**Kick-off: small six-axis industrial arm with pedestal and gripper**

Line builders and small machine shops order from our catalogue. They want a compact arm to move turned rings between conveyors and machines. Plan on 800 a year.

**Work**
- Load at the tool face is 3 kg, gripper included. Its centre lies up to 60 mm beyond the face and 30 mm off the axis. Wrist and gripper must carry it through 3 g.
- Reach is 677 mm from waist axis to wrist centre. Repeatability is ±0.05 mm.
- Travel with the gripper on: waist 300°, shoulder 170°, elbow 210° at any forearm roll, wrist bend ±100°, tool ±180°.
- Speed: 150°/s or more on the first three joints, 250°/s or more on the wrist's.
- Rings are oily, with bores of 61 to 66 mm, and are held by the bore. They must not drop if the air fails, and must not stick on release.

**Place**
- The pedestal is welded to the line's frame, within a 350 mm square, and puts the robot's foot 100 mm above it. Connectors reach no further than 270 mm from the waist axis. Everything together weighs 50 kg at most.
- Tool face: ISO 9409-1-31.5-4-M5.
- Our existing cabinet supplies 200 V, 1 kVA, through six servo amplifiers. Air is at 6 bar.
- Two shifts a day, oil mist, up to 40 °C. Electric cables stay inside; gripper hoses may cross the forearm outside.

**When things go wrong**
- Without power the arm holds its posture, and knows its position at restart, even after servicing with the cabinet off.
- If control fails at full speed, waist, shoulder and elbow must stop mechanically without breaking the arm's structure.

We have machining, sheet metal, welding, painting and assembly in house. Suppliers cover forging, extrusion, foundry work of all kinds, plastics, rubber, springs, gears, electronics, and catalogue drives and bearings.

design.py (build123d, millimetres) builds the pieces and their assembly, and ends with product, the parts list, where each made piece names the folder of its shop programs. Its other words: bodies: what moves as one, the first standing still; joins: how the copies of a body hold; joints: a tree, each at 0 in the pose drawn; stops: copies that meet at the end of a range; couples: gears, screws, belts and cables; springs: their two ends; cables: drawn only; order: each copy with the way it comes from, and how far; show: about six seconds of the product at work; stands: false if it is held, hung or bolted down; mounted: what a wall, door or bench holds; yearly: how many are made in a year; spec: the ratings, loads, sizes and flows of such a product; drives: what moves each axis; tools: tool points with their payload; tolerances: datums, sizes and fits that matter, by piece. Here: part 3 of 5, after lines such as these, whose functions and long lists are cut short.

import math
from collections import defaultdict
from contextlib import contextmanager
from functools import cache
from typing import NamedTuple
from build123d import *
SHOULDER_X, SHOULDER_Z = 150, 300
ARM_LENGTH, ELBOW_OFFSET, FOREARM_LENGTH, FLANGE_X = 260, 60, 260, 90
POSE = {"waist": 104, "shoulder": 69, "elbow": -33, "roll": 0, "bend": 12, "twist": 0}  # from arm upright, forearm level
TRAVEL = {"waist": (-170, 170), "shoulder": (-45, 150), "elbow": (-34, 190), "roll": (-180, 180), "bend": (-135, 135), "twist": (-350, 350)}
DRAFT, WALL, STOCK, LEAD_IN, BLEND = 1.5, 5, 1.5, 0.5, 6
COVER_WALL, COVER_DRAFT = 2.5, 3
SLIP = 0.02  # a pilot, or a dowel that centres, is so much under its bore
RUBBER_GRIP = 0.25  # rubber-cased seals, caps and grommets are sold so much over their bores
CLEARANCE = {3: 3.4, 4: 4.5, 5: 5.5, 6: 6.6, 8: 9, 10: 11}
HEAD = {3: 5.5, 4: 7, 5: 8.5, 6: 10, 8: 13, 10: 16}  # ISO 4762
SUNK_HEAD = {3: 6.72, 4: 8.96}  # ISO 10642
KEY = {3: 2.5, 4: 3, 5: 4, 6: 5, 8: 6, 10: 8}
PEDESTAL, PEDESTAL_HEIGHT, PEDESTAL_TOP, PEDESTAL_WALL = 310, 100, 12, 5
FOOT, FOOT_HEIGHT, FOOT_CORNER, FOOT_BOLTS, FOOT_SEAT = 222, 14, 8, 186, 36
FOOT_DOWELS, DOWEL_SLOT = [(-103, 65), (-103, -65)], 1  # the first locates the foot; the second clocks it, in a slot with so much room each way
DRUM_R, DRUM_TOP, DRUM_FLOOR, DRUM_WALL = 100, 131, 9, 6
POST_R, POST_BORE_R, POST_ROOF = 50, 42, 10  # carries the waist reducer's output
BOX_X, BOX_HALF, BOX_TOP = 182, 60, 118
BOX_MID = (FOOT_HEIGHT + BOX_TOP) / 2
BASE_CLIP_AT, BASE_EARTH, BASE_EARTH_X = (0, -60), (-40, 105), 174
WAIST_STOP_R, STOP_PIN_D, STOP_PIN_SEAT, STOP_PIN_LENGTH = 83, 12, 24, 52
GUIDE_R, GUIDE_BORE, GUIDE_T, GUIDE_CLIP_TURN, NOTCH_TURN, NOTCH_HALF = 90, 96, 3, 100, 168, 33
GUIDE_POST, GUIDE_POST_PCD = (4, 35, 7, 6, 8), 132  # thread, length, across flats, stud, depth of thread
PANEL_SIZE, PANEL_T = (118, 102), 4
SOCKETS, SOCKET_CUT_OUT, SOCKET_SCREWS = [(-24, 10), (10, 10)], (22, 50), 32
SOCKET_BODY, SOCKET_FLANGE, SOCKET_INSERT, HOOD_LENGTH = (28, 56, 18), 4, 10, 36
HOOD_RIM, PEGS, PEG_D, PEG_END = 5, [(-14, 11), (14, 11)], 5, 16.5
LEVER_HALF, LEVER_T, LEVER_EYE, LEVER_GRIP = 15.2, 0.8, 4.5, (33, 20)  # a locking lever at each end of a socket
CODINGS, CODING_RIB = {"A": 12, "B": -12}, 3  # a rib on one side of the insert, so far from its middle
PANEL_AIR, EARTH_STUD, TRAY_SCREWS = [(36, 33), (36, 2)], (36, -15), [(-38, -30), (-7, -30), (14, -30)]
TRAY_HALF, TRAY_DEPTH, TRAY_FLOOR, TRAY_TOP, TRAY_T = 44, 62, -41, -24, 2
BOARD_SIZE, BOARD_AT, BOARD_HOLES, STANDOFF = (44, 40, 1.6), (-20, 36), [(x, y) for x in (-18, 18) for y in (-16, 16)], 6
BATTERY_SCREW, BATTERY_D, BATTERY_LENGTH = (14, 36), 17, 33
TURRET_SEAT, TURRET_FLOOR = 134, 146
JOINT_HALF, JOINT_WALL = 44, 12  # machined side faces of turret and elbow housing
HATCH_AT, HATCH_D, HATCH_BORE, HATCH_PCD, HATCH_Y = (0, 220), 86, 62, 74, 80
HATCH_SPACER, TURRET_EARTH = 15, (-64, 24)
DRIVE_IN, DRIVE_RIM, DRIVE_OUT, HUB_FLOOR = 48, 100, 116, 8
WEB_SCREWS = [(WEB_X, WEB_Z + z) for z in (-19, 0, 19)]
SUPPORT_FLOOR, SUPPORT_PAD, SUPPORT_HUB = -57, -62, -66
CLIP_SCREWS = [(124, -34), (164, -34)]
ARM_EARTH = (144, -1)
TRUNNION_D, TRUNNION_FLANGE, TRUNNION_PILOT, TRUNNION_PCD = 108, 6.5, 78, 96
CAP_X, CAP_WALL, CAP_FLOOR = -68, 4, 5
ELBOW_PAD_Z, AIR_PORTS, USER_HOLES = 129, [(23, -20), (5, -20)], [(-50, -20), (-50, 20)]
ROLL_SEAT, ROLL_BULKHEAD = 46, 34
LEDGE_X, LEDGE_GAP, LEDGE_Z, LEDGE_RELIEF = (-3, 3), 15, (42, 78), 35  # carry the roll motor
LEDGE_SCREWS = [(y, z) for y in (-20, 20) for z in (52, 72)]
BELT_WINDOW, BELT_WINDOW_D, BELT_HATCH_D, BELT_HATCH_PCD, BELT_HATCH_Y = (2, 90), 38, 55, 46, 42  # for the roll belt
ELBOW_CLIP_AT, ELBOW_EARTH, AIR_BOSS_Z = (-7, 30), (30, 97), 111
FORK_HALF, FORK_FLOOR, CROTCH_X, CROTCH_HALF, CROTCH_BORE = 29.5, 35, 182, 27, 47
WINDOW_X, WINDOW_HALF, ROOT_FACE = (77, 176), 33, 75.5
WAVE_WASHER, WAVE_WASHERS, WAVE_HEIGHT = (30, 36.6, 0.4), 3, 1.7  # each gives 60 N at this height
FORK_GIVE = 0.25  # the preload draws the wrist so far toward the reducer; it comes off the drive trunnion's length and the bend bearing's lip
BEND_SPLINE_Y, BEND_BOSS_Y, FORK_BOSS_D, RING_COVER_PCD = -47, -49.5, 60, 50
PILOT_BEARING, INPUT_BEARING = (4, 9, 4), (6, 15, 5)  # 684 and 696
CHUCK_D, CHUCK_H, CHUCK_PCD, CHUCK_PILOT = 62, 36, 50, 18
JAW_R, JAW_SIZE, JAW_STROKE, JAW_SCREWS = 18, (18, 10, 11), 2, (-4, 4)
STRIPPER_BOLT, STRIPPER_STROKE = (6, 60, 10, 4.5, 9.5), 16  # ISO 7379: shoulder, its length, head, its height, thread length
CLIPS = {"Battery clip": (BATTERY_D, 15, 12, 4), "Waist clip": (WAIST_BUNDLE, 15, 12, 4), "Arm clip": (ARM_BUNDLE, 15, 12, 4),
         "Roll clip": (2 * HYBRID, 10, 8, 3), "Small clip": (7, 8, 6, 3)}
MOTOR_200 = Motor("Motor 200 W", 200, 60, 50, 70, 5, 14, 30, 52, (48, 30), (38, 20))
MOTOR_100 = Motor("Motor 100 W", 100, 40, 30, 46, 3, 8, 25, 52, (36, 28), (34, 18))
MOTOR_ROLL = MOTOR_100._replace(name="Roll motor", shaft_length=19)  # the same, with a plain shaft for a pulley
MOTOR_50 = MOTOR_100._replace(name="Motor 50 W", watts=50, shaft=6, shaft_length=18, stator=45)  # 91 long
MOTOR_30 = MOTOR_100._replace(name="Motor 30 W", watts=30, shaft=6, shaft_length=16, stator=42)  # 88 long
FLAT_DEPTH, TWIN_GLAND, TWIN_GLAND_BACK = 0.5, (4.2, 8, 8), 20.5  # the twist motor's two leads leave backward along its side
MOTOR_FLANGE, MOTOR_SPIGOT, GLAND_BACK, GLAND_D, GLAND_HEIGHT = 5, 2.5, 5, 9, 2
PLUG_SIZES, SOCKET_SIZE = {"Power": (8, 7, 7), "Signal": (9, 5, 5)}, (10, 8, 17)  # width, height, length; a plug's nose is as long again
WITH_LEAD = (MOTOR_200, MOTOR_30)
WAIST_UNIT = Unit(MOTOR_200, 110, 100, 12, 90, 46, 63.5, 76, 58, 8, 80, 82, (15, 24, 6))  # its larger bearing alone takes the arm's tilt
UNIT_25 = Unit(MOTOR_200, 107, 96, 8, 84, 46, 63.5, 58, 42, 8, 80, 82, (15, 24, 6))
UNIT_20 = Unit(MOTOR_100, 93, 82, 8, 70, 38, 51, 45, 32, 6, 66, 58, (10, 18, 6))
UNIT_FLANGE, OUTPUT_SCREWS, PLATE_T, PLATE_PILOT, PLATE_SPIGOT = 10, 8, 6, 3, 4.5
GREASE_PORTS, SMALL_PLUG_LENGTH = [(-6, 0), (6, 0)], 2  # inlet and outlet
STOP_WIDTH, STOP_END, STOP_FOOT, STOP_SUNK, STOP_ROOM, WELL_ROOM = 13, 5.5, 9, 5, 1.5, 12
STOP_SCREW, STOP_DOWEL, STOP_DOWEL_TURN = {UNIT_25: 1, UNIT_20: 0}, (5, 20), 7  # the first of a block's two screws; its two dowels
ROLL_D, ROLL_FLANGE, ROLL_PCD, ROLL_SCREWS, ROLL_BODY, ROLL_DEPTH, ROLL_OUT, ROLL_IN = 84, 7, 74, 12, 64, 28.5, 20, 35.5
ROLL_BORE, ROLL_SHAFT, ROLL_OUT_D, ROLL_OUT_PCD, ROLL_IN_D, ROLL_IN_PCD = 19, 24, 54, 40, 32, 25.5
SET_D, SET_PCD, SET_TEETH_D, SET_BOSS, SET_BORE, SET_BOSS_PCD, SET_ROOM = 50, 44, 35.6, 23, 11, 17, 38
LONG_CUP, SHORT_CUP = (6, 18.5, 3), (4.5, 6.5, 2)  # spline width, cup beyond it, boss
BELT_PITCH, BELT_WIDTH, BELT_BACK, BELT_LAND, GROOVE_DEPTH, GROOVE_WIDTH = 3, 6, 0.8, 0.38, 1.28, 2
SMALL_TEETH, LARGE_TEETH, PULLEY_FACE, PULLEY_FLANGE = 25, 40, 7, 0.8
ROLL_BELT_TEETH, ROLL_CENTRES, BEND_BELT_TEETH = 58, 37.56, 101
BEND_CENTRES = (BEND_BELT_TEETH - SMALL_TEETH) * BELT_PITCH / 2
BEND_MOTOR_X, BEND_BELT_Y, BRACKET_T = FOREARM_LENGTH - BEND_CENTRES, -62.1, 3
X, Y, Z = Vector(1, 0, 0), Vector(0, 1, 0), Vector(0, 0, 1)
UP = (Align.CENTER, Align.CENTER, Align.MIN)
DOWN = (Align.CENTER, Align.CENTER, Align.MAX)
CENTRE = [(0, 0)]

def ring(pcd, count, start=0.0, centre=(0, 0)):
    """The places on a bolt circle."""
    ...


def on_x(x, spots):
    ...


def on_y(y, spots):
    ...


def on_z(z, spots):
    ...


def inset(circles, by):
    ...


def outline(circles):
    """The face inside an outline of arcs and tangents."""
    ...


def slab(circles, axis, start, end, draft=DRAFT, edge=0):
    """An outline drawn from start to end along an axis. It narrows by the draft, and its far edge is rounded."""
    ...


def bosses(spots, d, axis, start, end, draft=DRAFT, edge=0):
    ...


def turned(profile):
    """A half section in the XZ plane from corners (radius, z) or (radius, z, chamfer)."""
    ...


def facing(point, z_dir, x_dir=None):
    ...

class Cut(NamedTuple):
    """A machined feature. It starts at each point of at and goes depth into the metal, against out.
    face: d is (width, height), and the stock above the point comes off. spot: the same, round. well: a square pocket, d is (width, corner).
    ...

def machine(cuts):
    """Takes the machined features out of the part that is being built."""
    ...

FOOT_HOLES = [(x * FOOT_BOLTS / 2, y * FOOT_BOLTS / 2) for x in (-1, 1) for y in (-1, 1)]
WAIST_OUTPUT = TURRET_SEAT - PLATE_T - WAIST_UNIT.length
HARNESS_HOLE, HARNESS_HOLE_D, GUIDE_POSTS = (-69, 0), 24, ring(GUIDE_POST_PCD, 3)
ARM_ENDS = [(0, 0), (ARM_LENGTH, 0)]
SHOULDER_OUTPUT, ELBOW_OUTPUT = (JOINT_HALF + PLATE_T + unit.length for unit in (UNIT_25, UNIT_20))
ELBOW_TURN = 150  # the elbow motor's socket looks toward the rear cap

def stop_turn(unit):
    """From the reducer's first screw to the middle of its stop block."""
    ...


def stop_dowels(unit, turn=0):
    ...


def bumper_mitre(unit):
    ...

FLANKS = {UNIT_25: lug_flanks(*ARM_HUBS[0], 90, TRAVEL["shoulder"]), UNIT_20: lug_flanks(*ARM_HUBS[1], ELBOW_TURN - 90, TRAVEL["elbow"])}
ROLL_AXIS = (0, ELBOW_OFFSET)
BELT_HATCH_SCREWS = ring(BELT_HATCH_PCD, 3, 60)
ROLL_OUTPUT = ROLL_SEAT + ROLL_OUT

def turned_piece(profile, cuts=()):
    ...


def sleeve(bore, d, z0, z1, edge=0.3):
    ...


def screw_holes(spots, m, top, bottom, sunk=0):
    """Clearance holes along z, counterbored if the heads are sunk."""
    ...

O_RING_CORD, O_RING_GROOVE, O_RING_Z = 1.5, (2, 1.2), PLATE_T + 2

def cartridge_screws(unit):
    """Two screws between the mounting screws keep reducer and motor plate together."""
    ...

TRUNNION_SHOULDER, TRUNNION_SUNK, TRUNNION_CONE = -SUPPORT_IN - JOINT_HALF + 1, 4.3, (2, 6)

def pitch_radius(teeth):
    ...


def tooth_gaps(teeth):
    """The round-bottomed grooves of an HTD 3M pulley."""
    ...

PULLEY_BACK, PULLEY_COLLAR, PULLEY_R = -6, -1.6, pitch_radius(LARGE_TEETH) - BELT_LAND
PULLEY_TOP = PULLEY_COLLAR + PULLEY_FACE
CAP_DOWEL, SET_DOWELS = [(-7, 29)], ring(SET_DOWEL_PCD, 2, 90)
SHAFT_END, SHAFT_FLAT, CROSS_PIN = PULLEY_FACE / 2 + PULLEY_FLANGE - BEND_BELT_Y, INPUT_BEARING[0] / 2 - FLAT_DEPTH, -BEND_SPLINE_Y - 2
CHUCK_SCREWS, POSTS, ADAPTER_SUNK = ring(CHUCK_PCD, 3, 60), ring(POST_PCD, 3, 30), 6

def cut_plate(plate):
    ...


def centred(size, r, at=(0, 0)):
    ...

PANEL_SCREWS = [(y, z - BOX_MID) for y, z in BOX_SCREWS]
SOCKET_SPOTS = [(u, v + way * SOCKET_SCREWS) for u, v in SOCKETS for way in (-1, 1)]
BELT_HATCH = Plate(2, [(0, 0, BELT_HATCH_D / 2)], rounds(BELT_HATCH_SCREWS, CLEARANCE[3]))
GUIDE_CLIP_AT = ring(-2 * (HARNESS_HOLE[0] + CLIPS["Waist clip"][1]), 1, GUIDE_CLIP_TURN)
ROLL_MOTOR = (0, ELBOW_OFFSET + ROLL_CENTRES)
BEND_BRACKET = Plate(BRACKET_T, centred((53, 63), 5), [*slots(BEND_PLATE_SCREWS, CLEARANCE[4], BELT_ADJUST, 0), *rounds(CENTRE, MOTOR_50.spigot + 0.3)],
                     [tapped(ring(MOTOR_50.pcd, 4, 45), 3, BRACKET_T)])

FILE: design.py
def make_bend_bracket():
    return cut_plate(BEND_BRACKET)


STANDOFFS = [(BOARD_AT[0] + x, BOARD_AT[1] + y) for x, y in BOARD_HOLES]
TRAY_CUTS = screw_holes(STANDOFFS, 3, TRAY_T, 0) + screw_holes([BATTERY_SCREW], 4, TRAY_T, 0)


def make_battery_tray():
    """A shelf on z = 0 with a flange on y = 0"""
    with BuildPart() as tray:
        with BuildSketch(Plane.YZ) as section:
            Rectangle(TRAY_DEPTH, TRAY_T, align=Align.MIN)
            Rectangle(TRAY_T, TRAY_TOP - TRAY_FLOOR, align=Align.MIN)
            for corner, radius in ((TRAY_T, TRAY_T), (0, 2 * TRAY_T)):
                fillet(section.vertices().sort_by_distance((corner, corner, 0))[0], radius)
        extrude(amount=TRAY_HALF, both=True)
        machine([Cut("screw holes", "drill", on_y(0, [(u, v - TRAY_FLOOR) for u, v in TRAY_SCREWS]), -Y, CLEARANCE[4], TRAY_T, True), *TRAY_CUTS])
    return tray.part


def make_backup_board():
    with BuildPart() as board:
        Box(*BOARD_SIZE, align=UP)
        with Locations(*BOARD_HOLES):
            Hole(1.6)
    return board.part


# ================================================================ bought parts

@cache
def make_screw(m, length):
    with BuildPart() as screw:
        revolve(turned([(0, -length), (m / 2, -length, 0.12 * m), (m / 2, 0), (HEAD[m] / 2, 0), (HEAD[m] / 2, m, 0.1 * m), (0, m)]), Axis.Z)
        with BuildSketch(Plane.XY.offset(m)):
            RegularPolygon(KEY[m] / 2, 6, major_radius=False)
        extrude(amount=-0.55 * m, mode=Mode.SUBTRACT)
    return screw.part


def make_countersunk_screw(m, length):
    with BuildPart() as screw:
        revolve(turned([(0, -length), (m / 2, -length, 0.1 * m), (m / 2, (m - SUNK_HEAD[m]) / 2), (SUNK_HEAD[m] / 2, 0), (0, 0)]), Axis.Z)
        with BuildSketch():
            RegularPolygon((m + 1) / 4, 6, major_radius=False)
        extrude(amount=-0.4 * m, mode=Mode.SUBTRACT)
    return screw.part


def make_stripper_bolt():
    d, length, head, height, tip = STRIPPER_BOLT
    with BuildPart() as bolt:
        revolve(turned([(0, -tip), (2.5, -tip, LEAD_IN), (2.5, 0), (d / 2, 0), (d / 2, length), (head / 2, length), (head / 2, length + height, LEAD_IN), (0, length + height)]), Axis.Z)
        with BuildSketch(Plane.XY.offset(length + height)):
            RegularPolygon(d / 4, 6, major_radius=False)
        extrude(amount=-0.55 * height, mode=Mode.SUBTRACT)
    return bolt.part


def make_set_screw(m, length):
    with BuildPart() as screw:
        revolve(turned([(0, -length), (m / 2, -length, 0.12 * m), (m / 2, 0), (0, 0)]), Axis.Z)
        with BuildSketch():
            RegularPolygon(m / 4, 6, major_radius=False)
        extrude(amount=-m / 2, mode=Mode.SUBTRACT)
    return screw.part


def make_pin(d, length):
    return turned_piece([(0, 0), (d / 2, 0, 0.1 * d), (d / 2, length, 0.1 * d), (0, length)])


def make_ring(bore, d, height):
    return turned_piece(sleeve(bore, d, 0, height, 0.2))


def make_wave_washer(pressed=0.2):
    bore, d, thickness = WAVE_WASHER
    wave = (WAVE_HEIGHT - FORK_GIVE + pressed - thickness) / 2
    edges = [Edge.make_spline([(*at, wave + wave * math.cos(k * math.pi / 6)) for k, at in enumerate(ring(size, 36))], periodic=True) for size in (bore, d)]
    with BuildPart() as washer:
        extrude(Face.make_surface_from_curves(*edges), amount=thickness, dir=Z)
    return washer.part


def make_o_ring(unit):
    with BuildPart() as seal:
        Torus(unit.recess / 2 - O_RING_GROOVE[1] + O_RING_CORD / 2, O_RING_CORD / 2)
    return seal.part


def make_lip_seal(bore, d, width):
    lip, case, skin = bore / 2, (d + RUBBER_GRIP) / 2, (d - bore) / 7
    return turned_piece([(lip + 0.4, 0), (case, 0, 0.4), (case, width), (case - skin, width), (case - skin, skin), (lip + 1.5 * skin, skin),
                         (lip + skin, width - 0.5), (lip, width - 0.5), (lip, width / 2)])


END_CAP_WIDTH = 6.5


def make_end_cap():
    r, width = (CROTCH_BORE + RUBBER_GRIP) / 2, END_CAP_WIDTH
    return turned_piece([(0, width - 1.5), (r - 2, width - 1.5), (r - 2, 0), (r, 0, LEAD_IN), (r, width), (0, width)])


def make_harness_bush():
    r, bore, end = (HARNESS_HOLE_D + RUBBER_GRIP) / 2, CLIPS["Waist clip"][0] / 2, -JOINT_WALL - 3
    return turned_piece([(bore, end, LEAD_IN), (r - 1, end), (r + 0.7, -JOINT_WALL - 0.5), (r, -JOINT_WALL - 0.5), (r, 0), (r + 1.5, 0), (r + 1.5, 1.5), (bore, 1.5, 1)])


def race_section(bore, d, width):
    """The parting between a bearing's rings, with the track of its balls or rollers."""
    r, track = bore / 2 + 0.2 * (d - bore), min(0.12 * (d - bore), width / 3)
    return [(r, 0), (r, width / 2 - track), (r + track, width / 2), (r, width / 2 + track), (r, width)]


def make_inner_ring(bore, d, width):
    return turned_piece([(bore / 2, 0, 0.3), *race_section(bore, d, width), (bore / 2, width, 0.3)])


def make_outer_ring(bore, d, width):
    track, rim = [(r + 0.05, min(max(z, 0.3), width - 0.3)) for r, z in race_section(bore, d, width)], d / 2 - 0.16 * (d - bore)
    return turned_piece([(rim, 0.3), (rim, 0), (d / 2, 0, 0.3), (d / 2, width, 0.3), (rim, width), (rim, width - 0.3), *track[::-1]])


def make_stator(motor):
    """The motor's case with its winding; the mounting face is z = 0 and the shaft points along +z."""
    with BuildPart() as case:
        with BuildSketch():
            Rectangle(motor.frame, motor.frame)
            Circle(0.67 * motor.frame, mode=Mode.INTERSECT)
            with PolarLocations(motor.pcd / 2, 4, 45):
                Circle(CLEARANCE[motor.screw] / 2, mode=Mode.SUBTRACT)
        extrude(amount=-motor.stator)
        with BuildSketch(Plane.XY.offset(-MOTOR_FLANGE)):  # flutes for the screws and their driver
            with PolarLocations(motor.pcd / 2 + 5, 4, 45):
                SlotCenterToCenter(10, HEAD[motor.screw] + 1.5)
        extrude(amount=-motor.stator, mode=Mode.SUBTRACT)
        Cylinder((motor.spigot - SLIP) / 2, MOTOR_SPIGOT, align=UP)
        if motor is MOTOR_30:
            with Locations(socket_place(motor)):
                Box(*TWIN_GLAND, align=DOWN)
        with Locations((0, 0, -MOTOR_FLANGE)):
            Cylinder(motor.frame / 4 + 0.4, motor.stator - 2 * MOTOR_FLANGE, align=DOWN, mode=Mode.SUBTRACT)
        Hole(journal(motor) / 2 + 0.05)
    return case.part


def journal(motor):
    return {unit.motor: unit.seal[0] for unit in (UNIT_25, UNIT_20)}.get(motor, motor.shaft)


SHAFT_SHOULDER = PLATE_PILOT + PLATE_T + PLATE_SPIGOT + 1
SHAFT_KEYS = {MOTOR_200: (5, 12), MOTOR_100: (3, 8)}  # width and length of the motor maker's key; the end screw has the same size


def key_place(motor):
    return Plane((motor.shaft / 2 - 0.6 * SHAFT_KEYS[motor][0], 0, (SHAFT_SHOULDER + motor.shaft_length) / 2), x_dir=Z, z_dir=X).location


def make_key(motor):
    width, length = SHAFT_KEYS[motor]
    with BuildPart() as key:
        with BuildSketch():
            SlotOverall(length, width)
        extrude(amount=width)
    return key.part


def make_rotor(motor):
    with BuildPart() as rotor:
        Cylinder(journal(motor) / 2, motor.stator + motor.brake[1] + motor.encoder[1] / 2, align=DOWN)
        Cylinder(motor.shaft / 2, motor.shaft_length, align=UP)
        chamfer(rotor.edges().sort_by(Axis.Z)[-1], 0.4)
        for z, r, length in ((motor.stator / 2, motor.frame / 4, motor.stator - 2 * MOTOR_FLANGE - 1),  # magnets
                             (motor.stator + motor.brake[1] - 3, motor.brake[0] / 2 - 4, 2),  # brake disc
                             (motor.stator + motor.brake[1] + motor.encoder[1] / 2, motor.encoder[0] / 2 - 4, 1)):  # code disc
            with Locations((0, 0, -z)):
                Cylinder(r, length)
        if motor in SHAFT_KEYS:
            Cylinder(journal(motor) / 2, SHAFT_SHOULDER, align=UP)
            add(key_place(motor) * make_key(motor), mode=Mode.SUBTRACT)
            with Locations((0, 0, motor.shaft_length)):
                Hole(SHAFT_KEYS[motor][0] / 2, 13)
        else:
            with Locations((motor.shaft / 2 - FLAT_DEPTH, 0, MOTOR_FLANGE)):
                Box(motor.shaft, motor.shaft, motor.shaft_length, align=(Align.MIN, Align.CENTER, Align.MIN), mode=Mode.SUBTRACT)
    return rotor.part


def socket_place(motor):
    """Where the motor's lead leaves its gland, or the mouth of its power socket; the signal socket lies beside that, along x."""
    r, (width, height, length) = motor.brake[0] / 2, SOCKET_SIZE
    if motor is MOTOR_30:
        return facing(((motor.frame + TWIN_GLAND[0]) / 2, 0, -TWIN_GLAND_BACK), -Z)
    if motor is MOTOR_200:
        return facing((r + GLAND_HEIGHT, 0, -motor.stator - GLAND_BACK), X, Z)
    if motor is MOTOR_100:
        return facing((r + height / 2, 0, -motor.stator - width / 2 - 1), X, -Z)
    return facing((r + height / 2, -width / 2, -motor.stator - length), -Z, Y)


def side_by_side(place):
    return {kind: place * Pos(X=k * SOCKET_SIZE[0]) for k, kind in enumerate(PLUG_SIZES)}


def make_plug(kind):
    width, height, length = PLUG_SIZES[kind]
    with BuildPart() as plug:
        Box(width - 1, height - 1, length, align=DOWN)
        chamfer(plug.edges().filter_by(Axis.Z).sort_by_distance((width, height, 0))[0], 1.5)  # its key
        Box(width, height, length, align=UP)
    return plug.part


def make_socket(kind):
    with BuildPart() as socket:
        Box(*SOCKET_SIZE, align=DOWN)
        add(make_plug(kind), mode=Mode.SUBTRACT)
    return socket.part


def make_brake(motor):
    r, top, bottom = motor.brake[0] / 2, -motor.stator, -motor.stator - motor.brake[1]
    with BuildPart() as brake:
        revolve(turned([(journal(motor) / 2 + 1, top), (r, top), (r, bottom, LEAD_IN), (r - 3, bottom), (r - 3, bottom + 4.3), (journal(motor) / 2 + 1, bottom + 4.3)]), Axis.Z)
        if motor is MOTOR_200:
            with Locations(socket_place(motor)):
                Cylinder(GLAND_D / 2, 2 * GLAND_HEIGHT, align=DOWN)
        elif motor not in WITH_LEAD:
            with Locations(socket_place(motor) * Pos(X=SOCKET_SIZE[0] / 2)):
                Box(2 * SOCKET_SIZE[0], SOCKET_SIZE[1] + 2, SOCKET_SIZE[2] - 1, align=DOWN)
            add([place * make_plug(kind) for kind, place in side_by_side(socket_place(motor)).items()], mode=Mode.SUBTRACT)
    return brake.part


def make_encoder(motor):
    r, flange, top = motor.encoder[0] / 2, motor.brake[0] / 2 - LEAD_IN, -motor.stator - motor.brake[1]
    end = top - motor.encoder[1]
    return turned_piece([(0, end), (r, end, 1.5), (r, top - 2), (flange, top - 2), (flange, top), (r - 2, top), (r - 2, end + 2), (0, end + 2)])


OUTPUT_RING, OUTPUT_PROUD, CUP_MOUTH = 14, 4, 7  # inside the housed reducers, whose input face is z = 0


def roller_track(unit, gap):
    r, z = unit.output / 2 + gap, unit.length - (OUTPUT_RING + OUTPUT_PROUD) / 2
    return [(r, z - 3), (r + 3, z), (r, z + 3)]

def make_unit_housing(unit):
    """The circular spline with the outer ring of the crossed roller bearing."""
    top, teeth, wall = unit.length - OUTPUT_PROUD, unit.teeth_d / 2 + 0.1, unit.length - OUTPUT_RING
    profile = [(unit.recess / 2, 0, LEAD_IN), (unit.d / 2, 0, LEAD_IN), (unit.d / 2, UNIT_FLANGE, LEAD_IN), (unit.body / 2, UNIT_FLANGE), (unit.body / 2, top, 1),
               (unit.output / 2 + 0.05, top), *roller_track(unit, 0.05)[::-1], (unit.output / 2 + 0.05, wall), (teeth + 1.5, wall), (teeth + 1.5, CUP_MOUTH + 9), (teeth, CUP_MOUTH + 9),
               (teeth, PLATE_SPIGOT + 0.5), (unit.recess / 2, PLATE_SPIGOT + 0.5)]
    dowels = [Cut("stop dowels", "ream", on_z(UNIT_FLANGE, stop_dowels(unit, stop_turn(unit))), Z, STOP_DOWEL[0], UNIT_FLANGE, True)] if unit in STOP_SCREW else []
    return turned_piece(profile, screw_holes(ring(unit.pcd, unit.screws), 5, UNIT_FLANGE, 0) + screw_holes(cartridge_screws(unit), 3, UNIT_FLANGE, 0) + dowels)


def unit_threads(unit):
    return [Cut("output", "tap", on_z(unit.length, ring(unit.output_pcd, OUTPUT_SCREWS)), Z, unit.output_screw, OUTPUT_RING - 1.5, True),
            Cut("grease ports", "tap", on_z(unit.length, GREASE_PORTS), Z, 6, OUTPUT_RING + 2, True)]


def make_unit_output(unit):
    """The flexspline with the bearing's inner ring."""
    r, cup, floor = (unit.output - SLIP) / 2, unit.teeth_d / 2, unit.length - OUTPUT_RING
    profile = [(0, floor - 2), (cup - 0.8, floor - 2), (cup - 0.8, CUP_MOUTH), (cup, CUP_MOUTH), (cup, floor - 1), (0.6 * cup, floor - 1), (0.6 * cup, floor), (r, floor),
               *roller_track(unit, -SLIP / 2), (r, unit.length, LEAD_IN), (0, unit.length)]
    return turned_piece(profile, unit_threads(unit))


def make_unit_generator(unit):
    motor, rim, back = unit.motor, unit.teeth_d / 2 - 0.9, PLATE_PILOT + PLATE_T
    low, high, hub, key = SHAFT_SHOULDER - back, motor.shaft_length - back, motor.shaft / 2 + 6, SHAFT_KEYS[motor][0]
    with BuildPart() as generator:
        revolve(turned([(motor.shaft / 2, low), (hub, low), (hub, CUP_MOUTH), (rim, CUP_MOUTH), (rim, CUP_MOUTH + 8, 1), (hub, CUP_MOUTH + 8), (hub, high), (motor.shaft / 2, high)]), Axis.Z)
        Box(motor.shaft / 2 + 0.4 * key + 0.2, key, high, align=(Align.MIN, Align.CENTER, Align.MIN), mode=Mode.SUBTRACT)
    return generator.part


ROLL_OUTPUT_THREADS = [Cut("output", "tap", on_z(ROLL_OUT, ring(ROLL_OUT_PCD, ROLL_SCREWS)), Z, 3, 8, True)]
ROLL_INPUT_THREADS = [Cut("input", "tap", on_z(-ROLL_IN, ring(ROLL_IN_PCD, 6)), -Z, 3, 5, True)]


def make_roll_reducer_housing():
    r, well, top = (ROLL_BODY - SLIP) / 2, ROLL_OUT_D / 2 + 0.05, ROLL_OUT - 3.5
    profile = [(ROLL_SHAFT / 2 + 0.05, -ROLL_DEPTH), (r, -ROLL_DEPTH, 0.8), (r, 0), (ROLL_D / 2, 0), (ROLL_D / 2, ROLL_FLANGE), (r, ROLL_FLANGE), (r, top, 0.8),
               (well, top), (well, 2), (ROLL_SHAFT / 2 + 0.05, 2)]
    return turned_piece(profile, screw_holes(ring(ROLL_PCD, ROLL_SCREWS, 15), 3, ROLL_FLANGE, 0))


def make_roll_reducer_output():
    return turned_piece(sleeve(ROLL_SHAFT + 0.9, ROLL_OUT_D - SLIP, 2.3, ROLL_OUT, LEAD_IN), ROLL_OUTPUT_THREADS)


def make_roll_reducer_shaft():
    r, collar = (ROLL_IN_D - SLIP) / 2, -ROLL_DEPTH - 0.4
    return turned_piece([(ROLL_BORE / 2, -ROLL_IN), (r, -ROLL_IN, LEAD_IN), (r, collar), (ROLL_SHAFT / 2, collar), (ROLL_SHAFT / 2, ROLL_OUT + 1, LEAD_IN), (ROLL_BORE / 2, ROLL_OUT + 1)],
                        ROLL_INPUT_THREADS)


def make_circular_spline(cup):
    return turned_piece(sleeve(SET_TEETH_D + 0.1, SET_D - SLIP, 0, cup[0], LEAD_IN), screw_holes(ring(SET_PCD, 6), 3, cup[0], 0))


def make_flexspline(cup):
    width, depth, boss = cup
    r, wall = SET_TEETH_D / 2, 0.45
    profile = [(SET_BORE / 2, -depth, 0.3), (SET_BOSS / 2, -depth), (SET_BOSS / 2, 0.3 - depth), (r, 0.3 - depth), (r, width - 0.3), (r - wall, width - 0.3),
               (r - wall, 0.3 + wall - depth), (SET_BOSS / 2, 0.3 + wall - depth), (SET_BOSS / 2, boss - depth), (SET_BORE / 2, boss - depth)]
    pin_holes = [Cut("dowels", "ream", on_z(boss - depth, SET_DOWELS), Z, 3, boss, True)]
    return turned_piece(profile, screw_holes(ring(SET_BOSS_PCD, 6), 3, boss - depth, -depth) + pin_holes)


GENERATOR_R, GENERATOR_HUB = SET_TEETH_D / 2 - 0.55, 7.3
GENERATOR_THREAD = [Cut("set screw", "tap", on_x(GENERATOR_HUB, [(0, LONG_CUP[0] + 2)]), X, 3, GENERATOR_HUB - SHAFT_FLAT, True)]


def make_twist_wave_generator():
    width, bore = LONG_CUP[0], MOTOR_30.shaft / 2
    return turned_piece([(bore, 0), (GENERATOR_R, 0, LEAD_IN), (GENERATOR_R, width - 0.3), (GENERATOR_HUB, width - 0.3), (GENERATOR_HUB, width + 4), (bore, width + 4)], GENERATOR_THREAD)


def make_bend_wave_generator():
    width, bore = SHORT_CUP[0], INPUT_BEARING[0] / 2
    return turned_piece([(bore, -4), (5, -4), (5, 0), (GENERATOR_R, 0, LEAD_IN), (GENERATOR_R, width - 0.5), (bore + 1, width - 0.5), (bore + 1, width), (bore, width)],
                        [Cut("cross pin", "drill", on_x(5, [(0, CROSS_PIN + BEND_SPLINE_Y)]), X, 2, 10, True)])


def pulley_thread(bore):
    r = pitch_radius(SMALL_TEETH)
    return [Cut("set screw", "tap", on_x(r, CENTRE), X, 3, r - bore / 2 + FLAT_DEPTH, True)]


def make_small_pulley(bore):
    with BuildPart() as pulley:
        Cylinder(pitch_radius(SMALL_TEETH) - BELT_LAND, PULLEY_FACE)
        extrude(tooth_gaps(SMALL_TEETH), amount=PULLEY_FACE, both=True, mode=Mode.SUBTRACT)
        with Locations(*[(0, 0, way * (PULLEY_FACE + PULLEY_FLANGE) / 2) for way in (1, -1)]):
            Cylinder(pitch_radius(SMALL_TEETH) + 2, PULLEY_FLANGE)
        Hole(bore / 2)
        machine(pulley_thread(bore))
    return pulley.part


class Belt(NamedTuple):
    """From a small pulley at the origin to a driven one on +x."""
    teeth: int
    driven: int
    centres: float

    def point(self, s, h):
        """The point that lies s along the loop, clockwise from the top of the small pulley, and h outside the pitch line."""
        r1, r2 = pitch_radius(SMALL_TEETH), pitch_radius(self.driven)
        a = math.asin((r1 - r2) / self.centres)
        run, wrap = self.centres * math.cos(a), r2 * (math.pi - 2 * a)
        if s < run:
            x, r, t, on = 0, r1, math.pi / 2 - a, s
        elif s < 2 * run + wrap:
            x, r, t, on = self.centres, r2, math.pi / 2 - a - min(s - run, wrap) / r2, max(s - run - wrap, 0)
        else:
            x, r, t, on = 0, r1, a - math.pi / 2 - (s - 2 * run - wrap) / r1, 0
        return x + (r + h) * math.cos(t) + on * math.sin(t), (r + h) * math.sin(t) - on * math.cos(t)

    def mesh(self):
        """The angles at which the small and the driven pulley have a groove under a tooth."""
        x1, y1 = self.point((self.teeth - 0.5) * BELT_PITCH, 0)
        x2, y2 = self.point((self.centres // BELT_PITCH + 2.5) * BELT_PITCH, 0)
        return math.degrees(math.atan2(y1, x1)), math.degrees(math.atan2(y2, x2 - self.centres))


ROLL_BELT, BEND_BELT = Belt(ROLL_BELT_TEETH, LARGE_TEETH, ROLL_CENTRES), Belt(BEND_BELT_TEETH, SMALL_TEETH, BEND_CENTRES)
BELT_TOOTH = [(-0.95, 0), (-0.8, 0.7), (-0.35, 1.15), (0.35, 1.15), (0.8, 0.7), (0.95, 0)]


def make_belt(belt):
    teeth = [belt.point((k + 0.5) * BELT_PITCH + s, -BELT_LAND - depth) for k in range(belt.teeth) for s, depth in BELT_TOOTH]
    with BuildPart() as loop:
        with BuildSketch():
            add(outline([(0, 0, pitch_radius(SMALL_TEETH) + BELT_BACK), (belt.centres, 0, pitch_radius(belt.driven) + BELT_BACK)]))
            Polygon(*teeth[::-1], align=None, mode=Mode.SUBTRACT)
        extrude(amount=BELT_WIDTH / 2, both=True)
    return loop.part


CLIP_BAND = 1.5


def clip_eye(piece):
    bore, arm = CLIPS[piece][:2]
    return 0, arm, bore / 2 + CLIP_BAND + 0.2


def make_clip(piece):
    """A cushioned P-clip: its screw on the z axis, its loop along x."""
    bore, arm, width, screw = CLIPS[piece]
    with BuildPart() as clip:
        with BuildSketch(Plane.YZ):
            with Locations((-screw - 1, 0)):
                Rectangle(arm + screw + 1, CLIP_BAND, align=Align.MIN)
            with Locations(clip_eye(piece)[1:]):
                Circle(bore / 2 + CLIP_BAND)
                Circle(bore / 2, mode=Mode.SUBTRACT)
        extrude(amount=width / 2, both=True)
        Hole(CLEARANCE[screw] / 2)
    return clip.part


TIE_WIDTH, TIE_T, TIE_EYE, TIE_ARM = 3.6, 1.2, 8.8, 16
TIE_MIDDLE = (TIE_ARM, TIE_T + SOCKET_SIZE[1] / 2)


def make_cable_tie():
    """Drawn tight round a lead's two sockets: its screw on the z axis, its loop along x."""
    with BuildPart() as tie:
        with BuildSketch(Plane.YZ):
            Rectangle(TIE_ARM, TIE_T, align=Align.MIN)
            with Locations(TIE_MIDDLE):
                RectangleRounded(2 * (SOCKET_SIZE[0] + TIE_T), SOCKET_SIZE[1] + 2 * TIE_T, TIE_T)
                Rectangle(2 * SOCKET_SIZE[0], SOCKET_SIZE[1], mode=Mode.SUBTRACT)
        extrude(amount=TIE_WIDTH / 2, both=True)
        Cylinder(TIE_EYE / 2, TIE_T, align=UP)
        Hole(CLEARANCE[4] / 2)
    return tie.part


def coding_rib(coding, height, play=0):
    """A hood fits its own socket alone, and that one way round."""
    return slab(centred((CODING_RIB + play, CODING_RIB + play), 0.5, (SOCKET_CUT_OUT[0] / 2 - 0.5, CODINGS[coding])), Z, 0, height, 0)


def make_base_socket(coding):
    with BuildPart() as socket:
        extrude(outline(centred((SOCKET_BODY[0] + 2, 2 * SOCKET_SCREWS + 8), 3)), amount=SOCKET_FLANGE, dir=Z)
        extrude(outline(centred(SOCKET_BODY, 3)), amount=SOCKET_BODY[2], dir=Z)
        add(slab(inset(centred(SOCKET_CUT_OUT, 2), 0.5), Z, -SOCKET_INSERT, SOCKET_BODY[2] + 8, 0))
        add([coding_rib(coding, SOCKET_BODY[2] + 8), *bosses(PEGS, PEG_D, X, -PEG_END, PEG_END, 0)])
        with Locations((0, SOCKET_SCREWS), (0, -SOCKET_SCREWS)):
            Hole(CLEARANCE[3] / 2)
    return socket.part


def make_locking_lever():
    """A stirrup of spring strip: it turns on the socket's pegs, and its hooks snap over the hood's."""
    (v, pivot), hook = PEGS[1], PEGS[1][1] + SOCKET_BODY[2]
    with BuildPart() as lever:
        with BuildSketch(Plane.YZ.offset(LEVER_HALF)):
            add(outline([(v, pivot, LEVER_EYE), *[(LEVER_GRIP[0] - 1, LEVER_GRIP[1] + z, 1) for z in (-3, 3)], (v, hook, LEVER_EYE)]))
            with Locations((v, pivot), (v, hook)):
                Circle(PEG_D / 2, mode=Mode.SUBTRACT)
            with Locations((v, hook)):
                Rectangle(LEVER_EYE + 1, PEG_D - 0.6, align=(Align.MAX, Align.CENTER), mode=Mode.SUBTRACT)
        extrude(amount=LEVER_T)
        with Locations((0, *LEVER_GRIP)):
            Box(LEVER_HALF, LEVER_T, 6, align=(Align.MIN, Align.MAX, Align.CENTER))
        mirror(about=Plane.YZ)
    return lever.part


def make_connector_hood(coding):
    with BuildPart() as hood:
        add(slab(centred(SOCKET_BODY, 5), Z, 0, HOOD_LENGTH, edge=3))
        add(slab(inset(centred(SOCKET_BODY, 5), -1), Z, 0, HOOD_RIM, 0, 0.8))
        add(bosses(PEGS, PEG_D, X, -PEG_END, PEG_END, 0))
        add(slab(inset(centred(SOCKET_CUT_OUT, 2), 0.52), Z, 0, 9, 0), mode=Mode.SUBTRACT)  # its contacts grip those of the socket
        add(coding_rib(coding, 9, 0.4), mode=Mode.SUBTRACT)
        with BuildSketch(Plane.XZ.offset(SOCKET_BODY[1] / 2 - 3)):  # gland of the cable to the cabinet
            with Locations((0, 0.6 * HOOD_LENGTH)):
                RegularPolygon(11, 6)
        extrude(amount=16)
    return hood.part


UNION_STEM, UNION_HEIGHT, UNION_NOSE, FITTING_D, FITTING_HEIGHT = 12, 11, 15, 13, 23


def make_air_union():
    """A bulkhead elbow: its M10 stem takes a 4 mm tube from inside, its nose an 8 mm hose."""
    with BuildPart() as union:
        with BuildSketch():
            RegularPolygon(7, 6, major_radius=False)
        extrude(amount=4)
        Cylinder(5, UNION_STEM, align=DOWN)
        Cylinder(5.5, UNION_HEIGHT, align=UP)
        add(bosses([(0, UNION_HEIGHT)], FITTING_D, X, UNION_NOSE, -7, 0, 2))
        add(bosses([(0, UNION_HEIGHT)], 3, X, UNION_NOSE, -2, 0), mode=Mode.SUBTRACT)
        add(bosses(CENTRE, 2.5, Z, -UNION_STEM, UNION_HEIGHT, 0), mode=Mode.SUBTRACT)
    return union.part


def make_air_fitting():
    """A swivel elbow, tall enough for its hose to pass the gripper's adapter."""
    with BuildPart() as fitting:
        revolve(turned([(0, -4), (2.5, -4, 0.4), (2.5, 0), (5, 0, LEAD_IN), (5, FITTING_HEIGHT), (0, FITTING_HEIGHT)]), Axis.Z)
        add(bosses([(0, FITTING_HEIGHT)], FITTING_D, X, UNION_NOSE, -7, 0, 2))
        add(bosses([(0, FITTING_HEIGHT)], 3, X, UNION_NOSE, -2, 0), mode=Mode.SUBTRACT)
        add(bosses(CENTRE, 2, Z, -4, FITTING_HEIGHT, 0), mode=Mode.SUBTRACT)
    return fitting.part


def make_nut(m, flats, height):
    with BuildPart() as nut:
        with BuildSketch():
            RegularPolygon(flats / 2, 6, major_radius=False)
        extrude(amount=height)
        Hole(m / 2)
    return nut.part


BOARD_POST = (3, STANDOFF, 5.5, 5, 5.3)


def make_standoff(m, length, flats, stud, depth):
    with BuildPart() as standoff:
        with BuildSketch():
            RegularPolygon(flats / 2, 6, major_radius=False)
        extrude(amount=length)
        Cylinder(m / 2, stud, align=DOWN)
        with Locations((0, 0, length)):
            Hole(m / 2, depth)
    return standoff.part


CHUCK_HEADS, CHUCK_PORT_Z, CHUCK_PORTS = 28, 12, (80, 115)
PORT_PLACES = [Rot(Z=turn) * Plane((CHUCK_D / 2 - 1, 0, CHUCK_PORT_Z), x_dir=Z, z_dir=X).location for turn in CHUCK_PORTS]
JAW_FLOOR = CHUCK_H - 8
JAW_THREADS = [Cut("finger screws", "tap", on_z(JAW_FLOOR + JAW_SIZE[2], [(JAW_R + r, 0) for r in JAW_SCREWS]), Z, 3, 8, True)]


def make_chuck_jaw(stroke=0, play=0):
    """A T-shaped jaw, or with stroke and play the slot that it runs in."""
    length, width, height = JAW_SIZE
    with BuildPart() as jaw:
        with Locations((JAW_R, 0, JAW_FLOOR - play)):
            Box(length + 2 * stroke, width + 2 * play, height, align=UP)
            Box(length + 2 * stroke, width + 3 + 2 * play, 4 + 2 * play, align=UP)
        machine([] if stroke else JAW_THREADS)
    return jaw.part


def make_chuck_body():
    with BuildPart() as chuck:
        revolve(turned([(0, 2.5), (CHUCK_PILOT / 2, 2.5), (CHUCK_PILOT / 2, 0, LEAD_IN), (CHUCK_D / 2, 0, LEAD_IN), (CHUCK_D / 2, CHUCK_H), (0, CHUCK_H)]), Axis.Z)
        add([Rot(Z=120 * k) * make_chuck_jaw(JAW_STROKE, 0.03) for k in range(3)], mode=Mode.SUBTRACT)
        machine(screw_holes(CHUCK_SCREWS, 4, CHUCK_H, 0, CHUCK_H - CHUCK_HEADS))
        with Locations(*PORT_PLACES):
            Cylinder(FITTING_D / 2 + 0.5, 2, align=UP, mode=Mode.SUBTRACT)
            Cylinder(2.5, 6, align=DOWN, mode=Mode.SUBTRACT)
    return chuck.part



BASE = Pos(0, 0, PEDESTAL_HEIGHT)  # the connector box looks along +x, away from the waist's zero
TURRET = BASE * Rot(Z=180 + POSE["waist"])
ARM = TURRET * Pos(SHOULDER_X, 0, SHOULDER_Z) * Rot(Y=POSE["shoulder"] - 90)
ELBOW = ARM * Pos(ARM_LENGTH, 0, 0) * Rot(Y=90 - POSE["elbow"])
FOREARM = ELBOW * Pos(0, 0, ELBOW_OFFSET) * Rot(X=POSE["roll"])
TILT = FOREARM * Pos(FOREARM_LENGTH, 0, 0) * Rot(Y=-POSE["bend"])
HAND = TILT * Rot(X=POSE["twist"])


# ================================================================ putting it together, from the floor outward
# Every screw and nut but those of the covers and the earth is set with medium threadlocker, which also seals the wrist's through threads.
# The wrist's joint faces and its covers are bedded in liquid gasket. The harness is laid in link by link, as its clips and grommets go on.

PLACES, BODIES, JOINS, COUPLES, ORDER = defaultdict(list), defaultdict(list, base=[]), [], [], []
BENCHES = [ORDER]


def spot(frame, point=(0, 0, 0)):
    return [round(v, 4) for v in (frame * Pos(*point)).position]


def heading(frame, way=Z):
    return [round(v, 7) for v in ((frame * Pos(*way)).position - frame.position).normalized()]


def copy(piece, body, place):
    PLACES[piece].append(place)
    BODIES[body].append(f"{piece}-{len(PLACES[piece])}")
    return BODIES[body][-1]


def step(copies, frame, travel):
    """The copies come in along the frame's z: from above, or from below if travel is negative."""
    BENCHES[-1].append({"put": copies, "from": heading(frame, Z * travel), "travel": abs(travel)} if travel else {"put": copies})
    return copies


def put(piece, body, place, travel=0):
    return step([copy(piece, body, place)], place, travel)[0]


def put_each(piece, body, frame, spots, z, travel):
    return step([copy(piece, body, frame * Pos(u, v, z)) for u, v in spots], frame, travel)


def screws(m, length, body, frame, spots, z):
    return put_each(f"Screw M{m}x{length}", body, frame, spots, z, length + 5)


def press(seat, *copies):
    JOINS.extend([name, seat, "press"] for name in copies)


@contextmanager
def bench(name):
    """What is put together aside, and then goes in as one."""
    BENCHES.append([])
    yield [f"@{name}"]
    steps = BENCHES.pop()
    ORDER.append({"group": name, "steps": steps})


JOINTS = []


def hinge(name, on, moves, frame):
    travel = {"range": [end - POSE[name] for end in TRAVEL[name]]} if name in TRAVEL else {}
    JOINTS.append({"name": name, "type": "hinge", "on": on, "moves": moves, "at": spot(frame), "axis": heading(frame), **travel})


ORIGIN = (0, 0, 0)
hinge("waist", "base", "turret", TURRET * Pos(Z=WAIST_OUTPUT))
hinge("shoulder", "turret", "lower arm", ARM * facing(ORIGIN, Y))
hinge("elbow", "lower arm", "elbow housing", ELBOW * facing(ORIGIN, -Y))
hinge("roll", "elbow housing", "forearm", FOREARM * facing((ROLL_OUTPUT, 0, 0), X))
hinge("bend", "forearm", "wrist", TILT * facing(ORIGIN, -Y))
hinge("twist", "wrist", "flange", HAND * facing((FLANGE_X, 0, 0), X))
MOTORS, OUTLETS, PLUGS, TAGS = {}, {}, {}, {}


def fit_bearing(name, fixed, turning, place, travel):
    """Gives its outer and its inner ring."""
    return step([copy(f"{name} outer ring", fixed, place), copy(f"{name} inner ring", turning, place)], place, travel)


def fit_motor(axis, motor, body, frame, turn=0):
    """Screws a motor to the plate in front of it; its rotor is a body of its own."""
    case = [copy(f"{motor.name} {part}", body, frame) for part in ("stator", "brake", "encoder")]
    rotor = copy(f"{motor.name} rotor", f"{axis} rotor", frame * Rot(Z=turn))
    step([*case, rotor], frame, -40)
    length = {MOTOR_200: 12, MOTOR_100: 12, MOTOR_ROLL: 8, MOTOR_50: 8, MOTOR_30: 10}[motor]
    screws(motor.screw, length, body, frame * Rot(X=180), ring(motor.pcd, 4, 45), MOTOR_FLANGE)
    hinge(f"{axis} rotor", body, f"{axis} rotor", frame)
    MOTORS[axis], OUTLETS[axis] = [case[0], rotor], (body, frame * socket_place(motor), [case[1]] * 2)


def fit_plugs(axis, body, mouth, sockets, *by_way_of):
    """Pushes an axis's two plugs home; they come by way of the points given."""
    PLUGS[axis] = body, mouth
    points = [Vector(p) for p in (spot(mouth), spot(mouth, (0, 0, 8)), *by_way_of)]
    for (kind, place), socket in zip(side_by_side(mouth).items(), sockets):
        plug = copy(f"{kind} plug", body, place)
        BENCHES[-1].append({"put": [plug], "path": [list(b - a) for a, b in zip(points, points[1:])]})
        press(socket, plug)  # its contacts and its own latch hold it


def tie_sockets(axis, body, place):
    """The sockets on a motor's lead are plugged in the hand, and then tied down."""
    mouth = place * facing((SOCKET_SIZE[2] / 2, TIE_MIDDLE[0] + SOCKET_SIZE[0] / 2, TIE_MIDDLE[1]), X, -Y)
    with bench(f"{axis} connectors") as connectors:
        tie = put("Cable tie", body, place)
        sockets = [put(f"{kind} socket", body, at, 20) for kind, at in side_by_side(mouth).items()]
        JOINS.extend([tie, socket, "tie"] for socket in sockets)
        fit_plugs(axis, body, mouth, sockets)
    step(connectors, place, 25)


def gearing(axis, follows, ratio, generator, flexspline):
    COUPLES.append({"follows": follows, "drive": axis, "ratio": ratio, "between": [generator, flexspline], "unit": True})


def fit_drive(axis, unit, ratio, body, driven, frame, output_turn):
    """Motor, plate and reducer go in as a cartridge. The frame lies on the link's seat."""
    motor, size, name, rotor = unit.motor, "Small" if unit is UNIT_20 else "Large", axis.capitalize(), f"{axis} rotor"
    face, gear, m = frame * Pos(Z=-PLATE_PILOT), frame * Pos(Z=PLATE_T), SHAFT_KEYS[motor][0]
    with bench(f"{axis} drive") as cartridge:
        plate = put("Waist motor plate" if unit is WAIST_UNIT else f"{size} motor plate", body, frame)
        press(plate, put(f"{size} shaft seal", body, gear * Pos(Z=PLATE_SPIGOT - unit.seal[2]), 15))
        put(f"{size} O ring", body, frame * Pos(Z=O_RING_Z), 10)
        fit_motor(axis, motor, body, face)
        put(f"{size} key", rotor, face * key_place(motor), 60)
        generator = put(f"{name} wave generator", rotor, gear, 30)
        put(f"{size} end washer", rotor, face * Pos(Z=motor.shaft_length), 10)
        screws(m, 12, rotor, face, CENTRE, motor.shaft_length + END_WASHERS[m][2])
        output = copy(f"{name} reducer output", driven, gear * Rot(Z=output_turn))
        step([copy(f"{name} reducer housing", body, gear), output], gear, 40)
        screws(3, 14, body, gear, cartridge_screws(unit), UNIT_FLANGE)
        put_each("Grease plug", driven, gear * Rot(Z=output_turn), GREASE_PORTS, unit.length, 12)
    step(cartridge, frame, 130)
    bolts, top = ring(unit.pcd, unit.screws), PLATE_T + UNIT_FLANGE
    under_stop = bolts[STOP_SCREW[unit]:][:2] if unit in STOP_SCREW else []
    screws(5, 25, body, frame, [at for at in bolts if at not in under_stop], top)
    if under_stop:
        seat = frame * Pos(Z=top) * Rot(Z=stop_turn(unit))
        put_each("Stop dowel", body, seat, stop_dowels(unit), -UNIT_FLANGE, 50)  # shut in between the motor plate and the block
        put(f"{name} stop block", body, seat, 45)
        screws(5, 30, body, frame, under_stop, top + STOP_FOOT - STOP_SUNK)
    gearing(axis, rotor, ratio, generator, output)


def fit_trunnion(body, frame):
    with bench(f"trunnion of the {body}") as lined:
        trunnion = put("Trunnion", body, frame)
        press(trunnion, put("Trunnion grommet", body, frame * Rot(Z=GROMMET_AT[body]), -25))
    step(lined, frame, 40)
    screws(4, 8, body, frame, ring(TRUNNION_PCD, 6, 30), TRUNNION_FLANGE - TRUNNION_SUNK)
    press(trunnion, fit_bearing("Support bearing", "lower arm", body, frame * Pos(Z=TRUNNION_SHOULDER), 25)[1])


def fit_pulley(piece, bore, body, place):
    pulley = put(piece, body, place, 20)
    put("Set screw M3x6", body, place * facing((bore / 2 - FLAT_DEPTH + 6, 0, 0), X), 15)
    return pulley


def fit_belt(axis, body, place, small, driven):
    belt = copy(f"{axis.capitalize()} belt", body, place)
    BENCHES[-1].append({"put": [belt], "in_place": "wound"})  # the endless belt is laid on before its motor's bracket is screwed down
    COUPLES.append({"follows": f"{axis} rotor", "drive": f"{axis} input", "between": [small, driven], "belt": belt})


def fit_clip(piece, body, place, length=6):
    clip = put(piece, body, place, 20)
    screws(CLIPS[piece][3], length, body, place, CENTRE, CLIP_BAND)
    return clip


def fit_earth(body, place, name=None):
    """On bare metal, with a screw that holds nothing else."""
    TAGS[name or body] = body, place
    put("Earth tag", body, place, 15)
    put("Toothed washer", body, place * Pos(Z=1), 15)
    screws(4, 6, body, place, CENTRE, 2)


def from_left(link, y=0):
    """A frame on a link's left side; places (x, z) are given to it mirrored."""
    return link * facing((0, y, 0), Y)


def from_right(link, y=0):
    return link * facing((0, y, 0), -Y)


def mirrored(spots):
    return [(u, -v) for u, v in spots]


def fit_cover(piece, cover, body, link):
    frame, spots = (from_left(link, cover.rim), mirrored(cover.screws)) if cover.rim > 0 else (from_right(link, cover.rim), cover.screws)
    step([copy(piece, body, link)], frame, 30)
    screws(cover.screw, 10 if cover.screw == 4 else 8, body, frame, spots, COVER_WALL)


END_WASHERS = {5: (5.3, 18, 1.6), 3: (3.2, 11, 1)}
GROMMET_AT = {"turret": 205, "elbow housing": 213}  # where the middle strand passes each trunnion

# ---- pedestal: four walls, fillet-welded from inside to each other and to the top
pedestal = put("Pedestal top", "base", BASE * Pos(Z=-PEDESTAL_TOP))
WALL_PLACE = facing((PEDESTAL_WALL / 2, PEDESTAL_WALL - PEDESTAL / 2, (PEDESTAL_HEIGHT - PEDESTAL_TOP) / 2), -Y)
walls = [put("Pedestal back" if k == 2 else "Pedestal wall", "base", Rot(Z=90 * k) * WALL_PLACE, 30) for k in range(4)]
JOINS.extend([walls[k], other, "weld"] for k in range(4) for other in (pedestal, walls[k - 1]))
press(pedestal, *put_each("Dowel 6x16", "base", BASE, FOOT_DOWELS, -8, 20))

# ---- turret with the waist and shoulder drives
HEAD_AXIS = TURRET * Pos(SHOULDER_X, 0, SHOULDER_Z)
UNDER_TURRET = TURRET * facing((0, 0, TURRET_SEAT), -Z)
HATCH = TURRET * facing(on_y(HATCH_Y, [HATCH_AT])[0], Y)
GUIDE = TURRET * Pos(Z=TURRET_SEAT - GUIDE_POST[1] - GUIDE_T)
GUIDE_CLIP = GUIDE * Pos(*GUIDE_CLIP_AT[0]) * Rot(Z=GUIDE_CLIP_TURN + 90) * Rot(X=180)
with bench("harness guide") as guide_group:
    put("Guide ring", "turret", GUIDE)
    fit_clip("Waist clip", "turret", GUIDE_CLIP, 10)
    put_each("Nut M4", "turret", GUIDE, GUIDE_CLIP_AT, GUIDE_T, 10)
with bench("turret") as turret_group:
    turret = put("Turret", "turret", TURRET)
    fit_drive("shoulder", UNIT_25, -160, "turret", "lower arm", from_left(HEAD_AXIS, JOINT_HALF) * Rot(Z=135), POSE["shoulder"])
    fit_drive("waist", WAIST_UNIT, 120, "turret", "base", UNDER_TURRET, POSE["waist"])
    press(turret, put("Waist stop pin", "turret", UNDER_TURRET * Pos(WAIST_STOP_R, 0, -STOP_PIN_SEAT), 40))
    fit_earth("turret", UNDER_TURRET * Pos(*mirrored([TURRET_EARTH])[0]))
    press(turret, put("Harness bush", "turret", UNDER_TURRET * Pos(*HARNESS_HOLE), 60))
    put_each("Guide post", "turret", UNDER_TURRET, GUIDE_POSTS, 0, 15)
    step(guide_group, GUIDE, -40)
    put_each("Countersunk screw M4x8", "turret", GUIDE * Rot(X=180), GUIDE_POSTS, 0, 15)
    fit_trunnion("turret", from_right(HEAD_AXIS, -JOINT_HALF))

BASE_CLIP = BASE * Pos(*BASE_CLIP_AT, DRUM_FLOOR) * Rot(Z=180)
with bench("waist") as waist_group:
    put("Base", "base", BASE)
    fit_clip("Waist clip", "base", BASE_CLIP)
    fit_earth("base", BASE * facing((BASE_EARTH_X, *BASE_EARTH), X))
    step(turret_group, BASE, 80)
    BENCHES[-1][-1]["turn"] = {"at": spot(BASE), "axis": heading(BASE), "angle": 180 - POSE["waist"] - NOTCH_TURN}  # lowered with the notch over the lug
    screws(8, 20, "base", BASE * facing((0, 0, WAIST_OUTPUT), -Z), ring(WAIST_UNIT.output_pcd, OUTPUT_SCREWS), POST_ROOF)
step(waist_group, BASE, 30)
for bolt_x, bolt_y in FOOT_HOLES:
    ORDER.append({"put": [copy("Screw M10x25", "base", BASE * Pos(bolt_x, bolt_y, FOOT_HEIGHT))], "path": [[0, 0, 30], [bolt_x, bolt_y, 0]]})

# ---- connector plate with the encoders' battery
PANEL = BASE * facing((BOX_X, 0, BOX_MID), X)
BEHIND_PANEL = PANEL * Rot(X=180)
TRAY = PANEL * facing((0, TRAY_FLOOR, 0), Y)
BOARD = TRAY * Pos(*BOARD_AT, TRAY_T + STANDOFF)
BATTERY_CLIP = TRAY * Pos(*BATTERY_SCREW, TRAY_T) * Rot(Z=-90)
BATTERY = BATTERY_CLIP * Pos(*clip_eye("Battery clip")) * facing((-BATTERY_LENGTH / 2, 0, 0), X)
SOCKET_PLACES = {coding: PANEL * Pos(*at, PANEL_T) for coding, at in zip(CODINGS, SOCKETS)}
with bench("connector plate") as panel_group:
    put("Connector plate", "base", PANEL)
    sockets = [step([copy(f"Base socket {coding}", "base", place), *[copy(f"Locking lever {coding}", "base", place * Rot(Z=turn)) for turn in (0, 180)]], PANEL, 20)
               for coding, place in SOCKET_PLACES.items()]
    screws(3, 8, "base", PANEL, SOCKET_SPOTS, PANEL_T + SOCKET_FLANGE)
    step([copy("Air union", "base", PANEL * Pos(u, v, PANEL_T) * Rot(Z=-55)) for u, v in PANEL_AIR], PANEL, 40)
    put_each("Lock nut", "base", BEHIND_PANEL, mirrored(PANEL_AIR), 0, 15)
    fit_earth("base", BEHIND_PANEL * Pos(*mirrored([EARTH_STUD])[0]), "plate")
    step([copy("Battery tray", "base", TRAY)], PANEL, -30)
    screws(4, 6, "base", BEHIND_PANEL, mirrored(TRAY_SCREWS), TRAY_T)
    put_each("Standoff", "base", TRAY, STANDOFFS, TRAY_T, 10)
    put_each("Nut M3", "base", TRAY * Rot(X=180), mirrored(STANDOFFS), 0, 10)
    put("Backup board", "base", BOARD, 90)
    screws(3, 6, "base", BOARD, BOARD_HOLES, BOARD_SIZE[2])
    JOINS.append([fit_clip("Battery clip", "base", BATTERY_CLIP, 8), put("Battery", "base", BATTERY, -50), "clamp"])
    put_each("Nut M4", "base", TRAY * Rot(X=180), mirrored([BATTERY_SCREW]), 0, 10)
step(panel_group, PANEL, 80)
screws(4, 10, "base", PANEL, PANEL_SCREWS, PANEL_T)
for (socket, *levers), (coding, place) in zip(sockets, SOCKET_PLACES.items()):
    hood = put(f"Connector hood {coding}", "base", place * Pos(Z=SOCKET_BODY[2]), 20)
    ORDER[-1]["aside"] = {lever: [way * 8 * v for v in heading(place, Y)] for lever, way in zip(levers, (1, -1))}  # the levers are swung open
    press(socket, hood)
    JOINS.extend([lever, hood, "snap"] for lever in levers)

# ---- lower arm
with bench("lower arm") as arm_group:
    lower_arm = put("Lower arm", "lower arm", ARM)
    for name, unit in (("Shoulder", UNIT_25), ("Elbow", UNIT_20)):
        pads = step([copy(f"{name} bumper", "lower arm", ARM * flank * Rot(Y=-bumper_mitre(unit))) for flank in FLANKS[unit]], from_right(ARM), 50)
        JOINS.extend([pad, lower_arm, "glue"] for pad in pads)
step(arm_group, from_left(ARM), 200)
screws(8, 16, "lower arm", from_left(ARM, SHOULDER_OUTPUT), ring(UNIT_25.output_pcd, OUTPUT_SCREWS), HUB_FLOOR)

# ---- elbow housing with the elbow and roll drives
ROLL_UNIT = ELBOW * facing((ROLL_SEAT, *ROLL_AXIS), X)
ROLL_FACE = ELBOW * facing((LEDGE_X[0] - BRACKET_T, *ROLL_MOTOR), X, -Z)
ROLL_RUN = ELBOW * facing((ROLL_SEAT - ROLL_IN - PULLEY_COLLAR - PULLEY_FACE / 2, *ROLL_MOTOR), X, -Z)
ROLL_INPUT = ROLL_UNIT * Rot(Z=ROLL_BELT.mesh()[1] - 90)
BEHIND_ELBOW = ELBOW * facing(ORIGIN, -X)

ELBOW_CLIP = ELBOW * facing((CAP_X, *ELBOW_CLIP_AT), -X, Z)
AIR_OUTLETS = [ELBOW * Pos(x, y, ELBOW_PAD_Z) * Rot(Z=60) for x, y in AIR_PORTS]
with bench("roll reducer") as roll_reducer:
    _, roll_output, roll_shaft = step([copy("Roll reducer housing", "elbow housing", ROLL_UNIT), copy("Roll reducer output", "forearm", ROLL_UNIT * Rot(Z=POSE["roll"])),
                                       copy("Roll reducer shaft", "roll input", ROLL_INPUT)], ROLL_UNIT, 0)
    pulley_place = ROLL_INPUT * facing((0, 0, -ROLL_IN), -Z)
    roll_pulley = put("Roll pulley", "roll input", pulley_place, 15)
    screws(3, 10, "roll input", pulley_place, ring(ROLL_IN_PCD, 6), PULLEY_TOP)
hinge("roll input", "elbow housing", "roll input", ROLL_UNIT)
gearing("roll", "roll input", -50, roll_shaft, roll_output)
with bench("roll motor") as roll_motor:
    put("Roll bracket", "elbow housing", ELBOW * facing((LEDGE_X[0] - BRACKET_T, 0, 0), X))
    fit_motor("roll", MOTOR_ROLL, "elbow housing", ROLL_FACE, ROLL_BELT.mesh()[0])
    roll_pinion = fit_pulley("Roll pinion", MOTOR_ROLL.shaft, "roll rotor", ROLL_RUN * Rot(Z=ROLL_BELT.mesh()[0]))
with bench("elbow") as elbow_group:
    put("Elbow housing", "elbow housing", ELBOW)
    fit_drive("elbow", UNIT_20, 120, "elbow housing", "lower arm", from_left(ELBOW, JOINT_HALF) * Rot(Z=-ELBOW_TURN), ELBOW_TURN + POSE["elbow"])
    fit_plugs("elbow", *OUTLETS["elbow"], spot(ELBOW, (-45, 0, 50)), spot(ELBOW, (2 * CAP_X, 0, 50)))
    fit_trunnion("elbow housing", from_right(ELBOW, -JOINT_HALF))
    step([copy("Air union", "elbow housing", place) for place in AIR_OUTLETS], ELBOW, 20)  # their tubes are drawn up through the threads and pushed in first
    step(roll_reducer, ROLL_UNIT, 70)
    screws(3, 14, "elbow housing", ROLL_UNIT, ring(ROLL_PCD, ROLL_SCREWS, 15), ROLL_FLANGE)
    step(roll_motor, ROLL_FACE, -100)
    fit_belt("roll", "elbow housing", ROLL_RUN, roll_pinion, roll_pulley)
    screws(4, 10, "elbow housing", BEHIND_ELBOW, mirrored(LEDGE_SCREWS), BRACKET_T - LEDGE_X[0])
    fit_plugs("roll", *OUTLETS["roll"], spot(ELBOW, (2 * CAP_X, *ROLL_AXIS)))
    fit_clip("Roll clip", "elbow housing", ELBOW_CLIP)
    fit_earth("elbow housing", ELBOW * facing((CAP_X, *ELBOW_EARTH), -X))
    belt_hatch = ELBOW * facing(on_y(BELT_HATCH_Y, [BELT_WINDOW])[0], Y)
    put("Belt hatch", "elbow housing", belt_hatch, 20)
    screws(3, 6, "elbow housing", belt_hatch, BELT_HATCH_SCREWS, BELT_HATCH.thickness)
    put_each("Set screw M6x6", "elbow housing", ELBOW, USER_HOLES, ELBOW_PAD_Z, 12)  # they shut the threads that the user may need
step(elbow_group, from_right(ARM), 160)
screws(6, 16, "lower arm", from_left(ARM, ELBOW_OUTPUT), ring(UNIT_20.output_pcd, OUTPUT_SCREWS, 0, ARM_ENDS[1]), HUB_FLOOR)

step([copy("Arm support", "lower arm", ARM)], from_right(ARM), 30)  # the two bearings centre it, and float in it
screws(6, 25, "lower arm", from_right(ARM, SUPPORT_PAD), WEB_SCREWS, 0)
ARM_CLIPS = [from_right(ARM, SUPPORT_PAD) * Pos(x, z) for x, z in CLIP_SCREWS]
for clip_place in ARM_CLIPS:
    fit_clip("Arm clip", "lower arm", clip_place)
fit_earth("lower arm", from_right(ARM, SUPPORT_PAD) * Pos(*ARM_EARTH))

# ---- forearm
ALONG_FOREARM = FOREARM * facing(ORIGIN, X)
with bench("forearm") as forearm_group:
    forearm = put("Forearm", "forearm", FOREARM)
    JOINS.append([put("Cable tube", "forearm", ALONG_FOREARM, -90), forearm, "glue"])  # epoxy, centred from the output pilot while it sets
step(forearm_group, ALONG_FOREARM, 90)
screws(3, 16, "forearm", ALONG_FOREARM, ring(ROLL_OUT_PCD, ROLL_SCREWS), ROOT_FACE)
press(forearm, put("End cap", "forearm", ALONG_FOREARM * Pos(Z=CROTCH_X - END_CAP_WIDTH), 140))
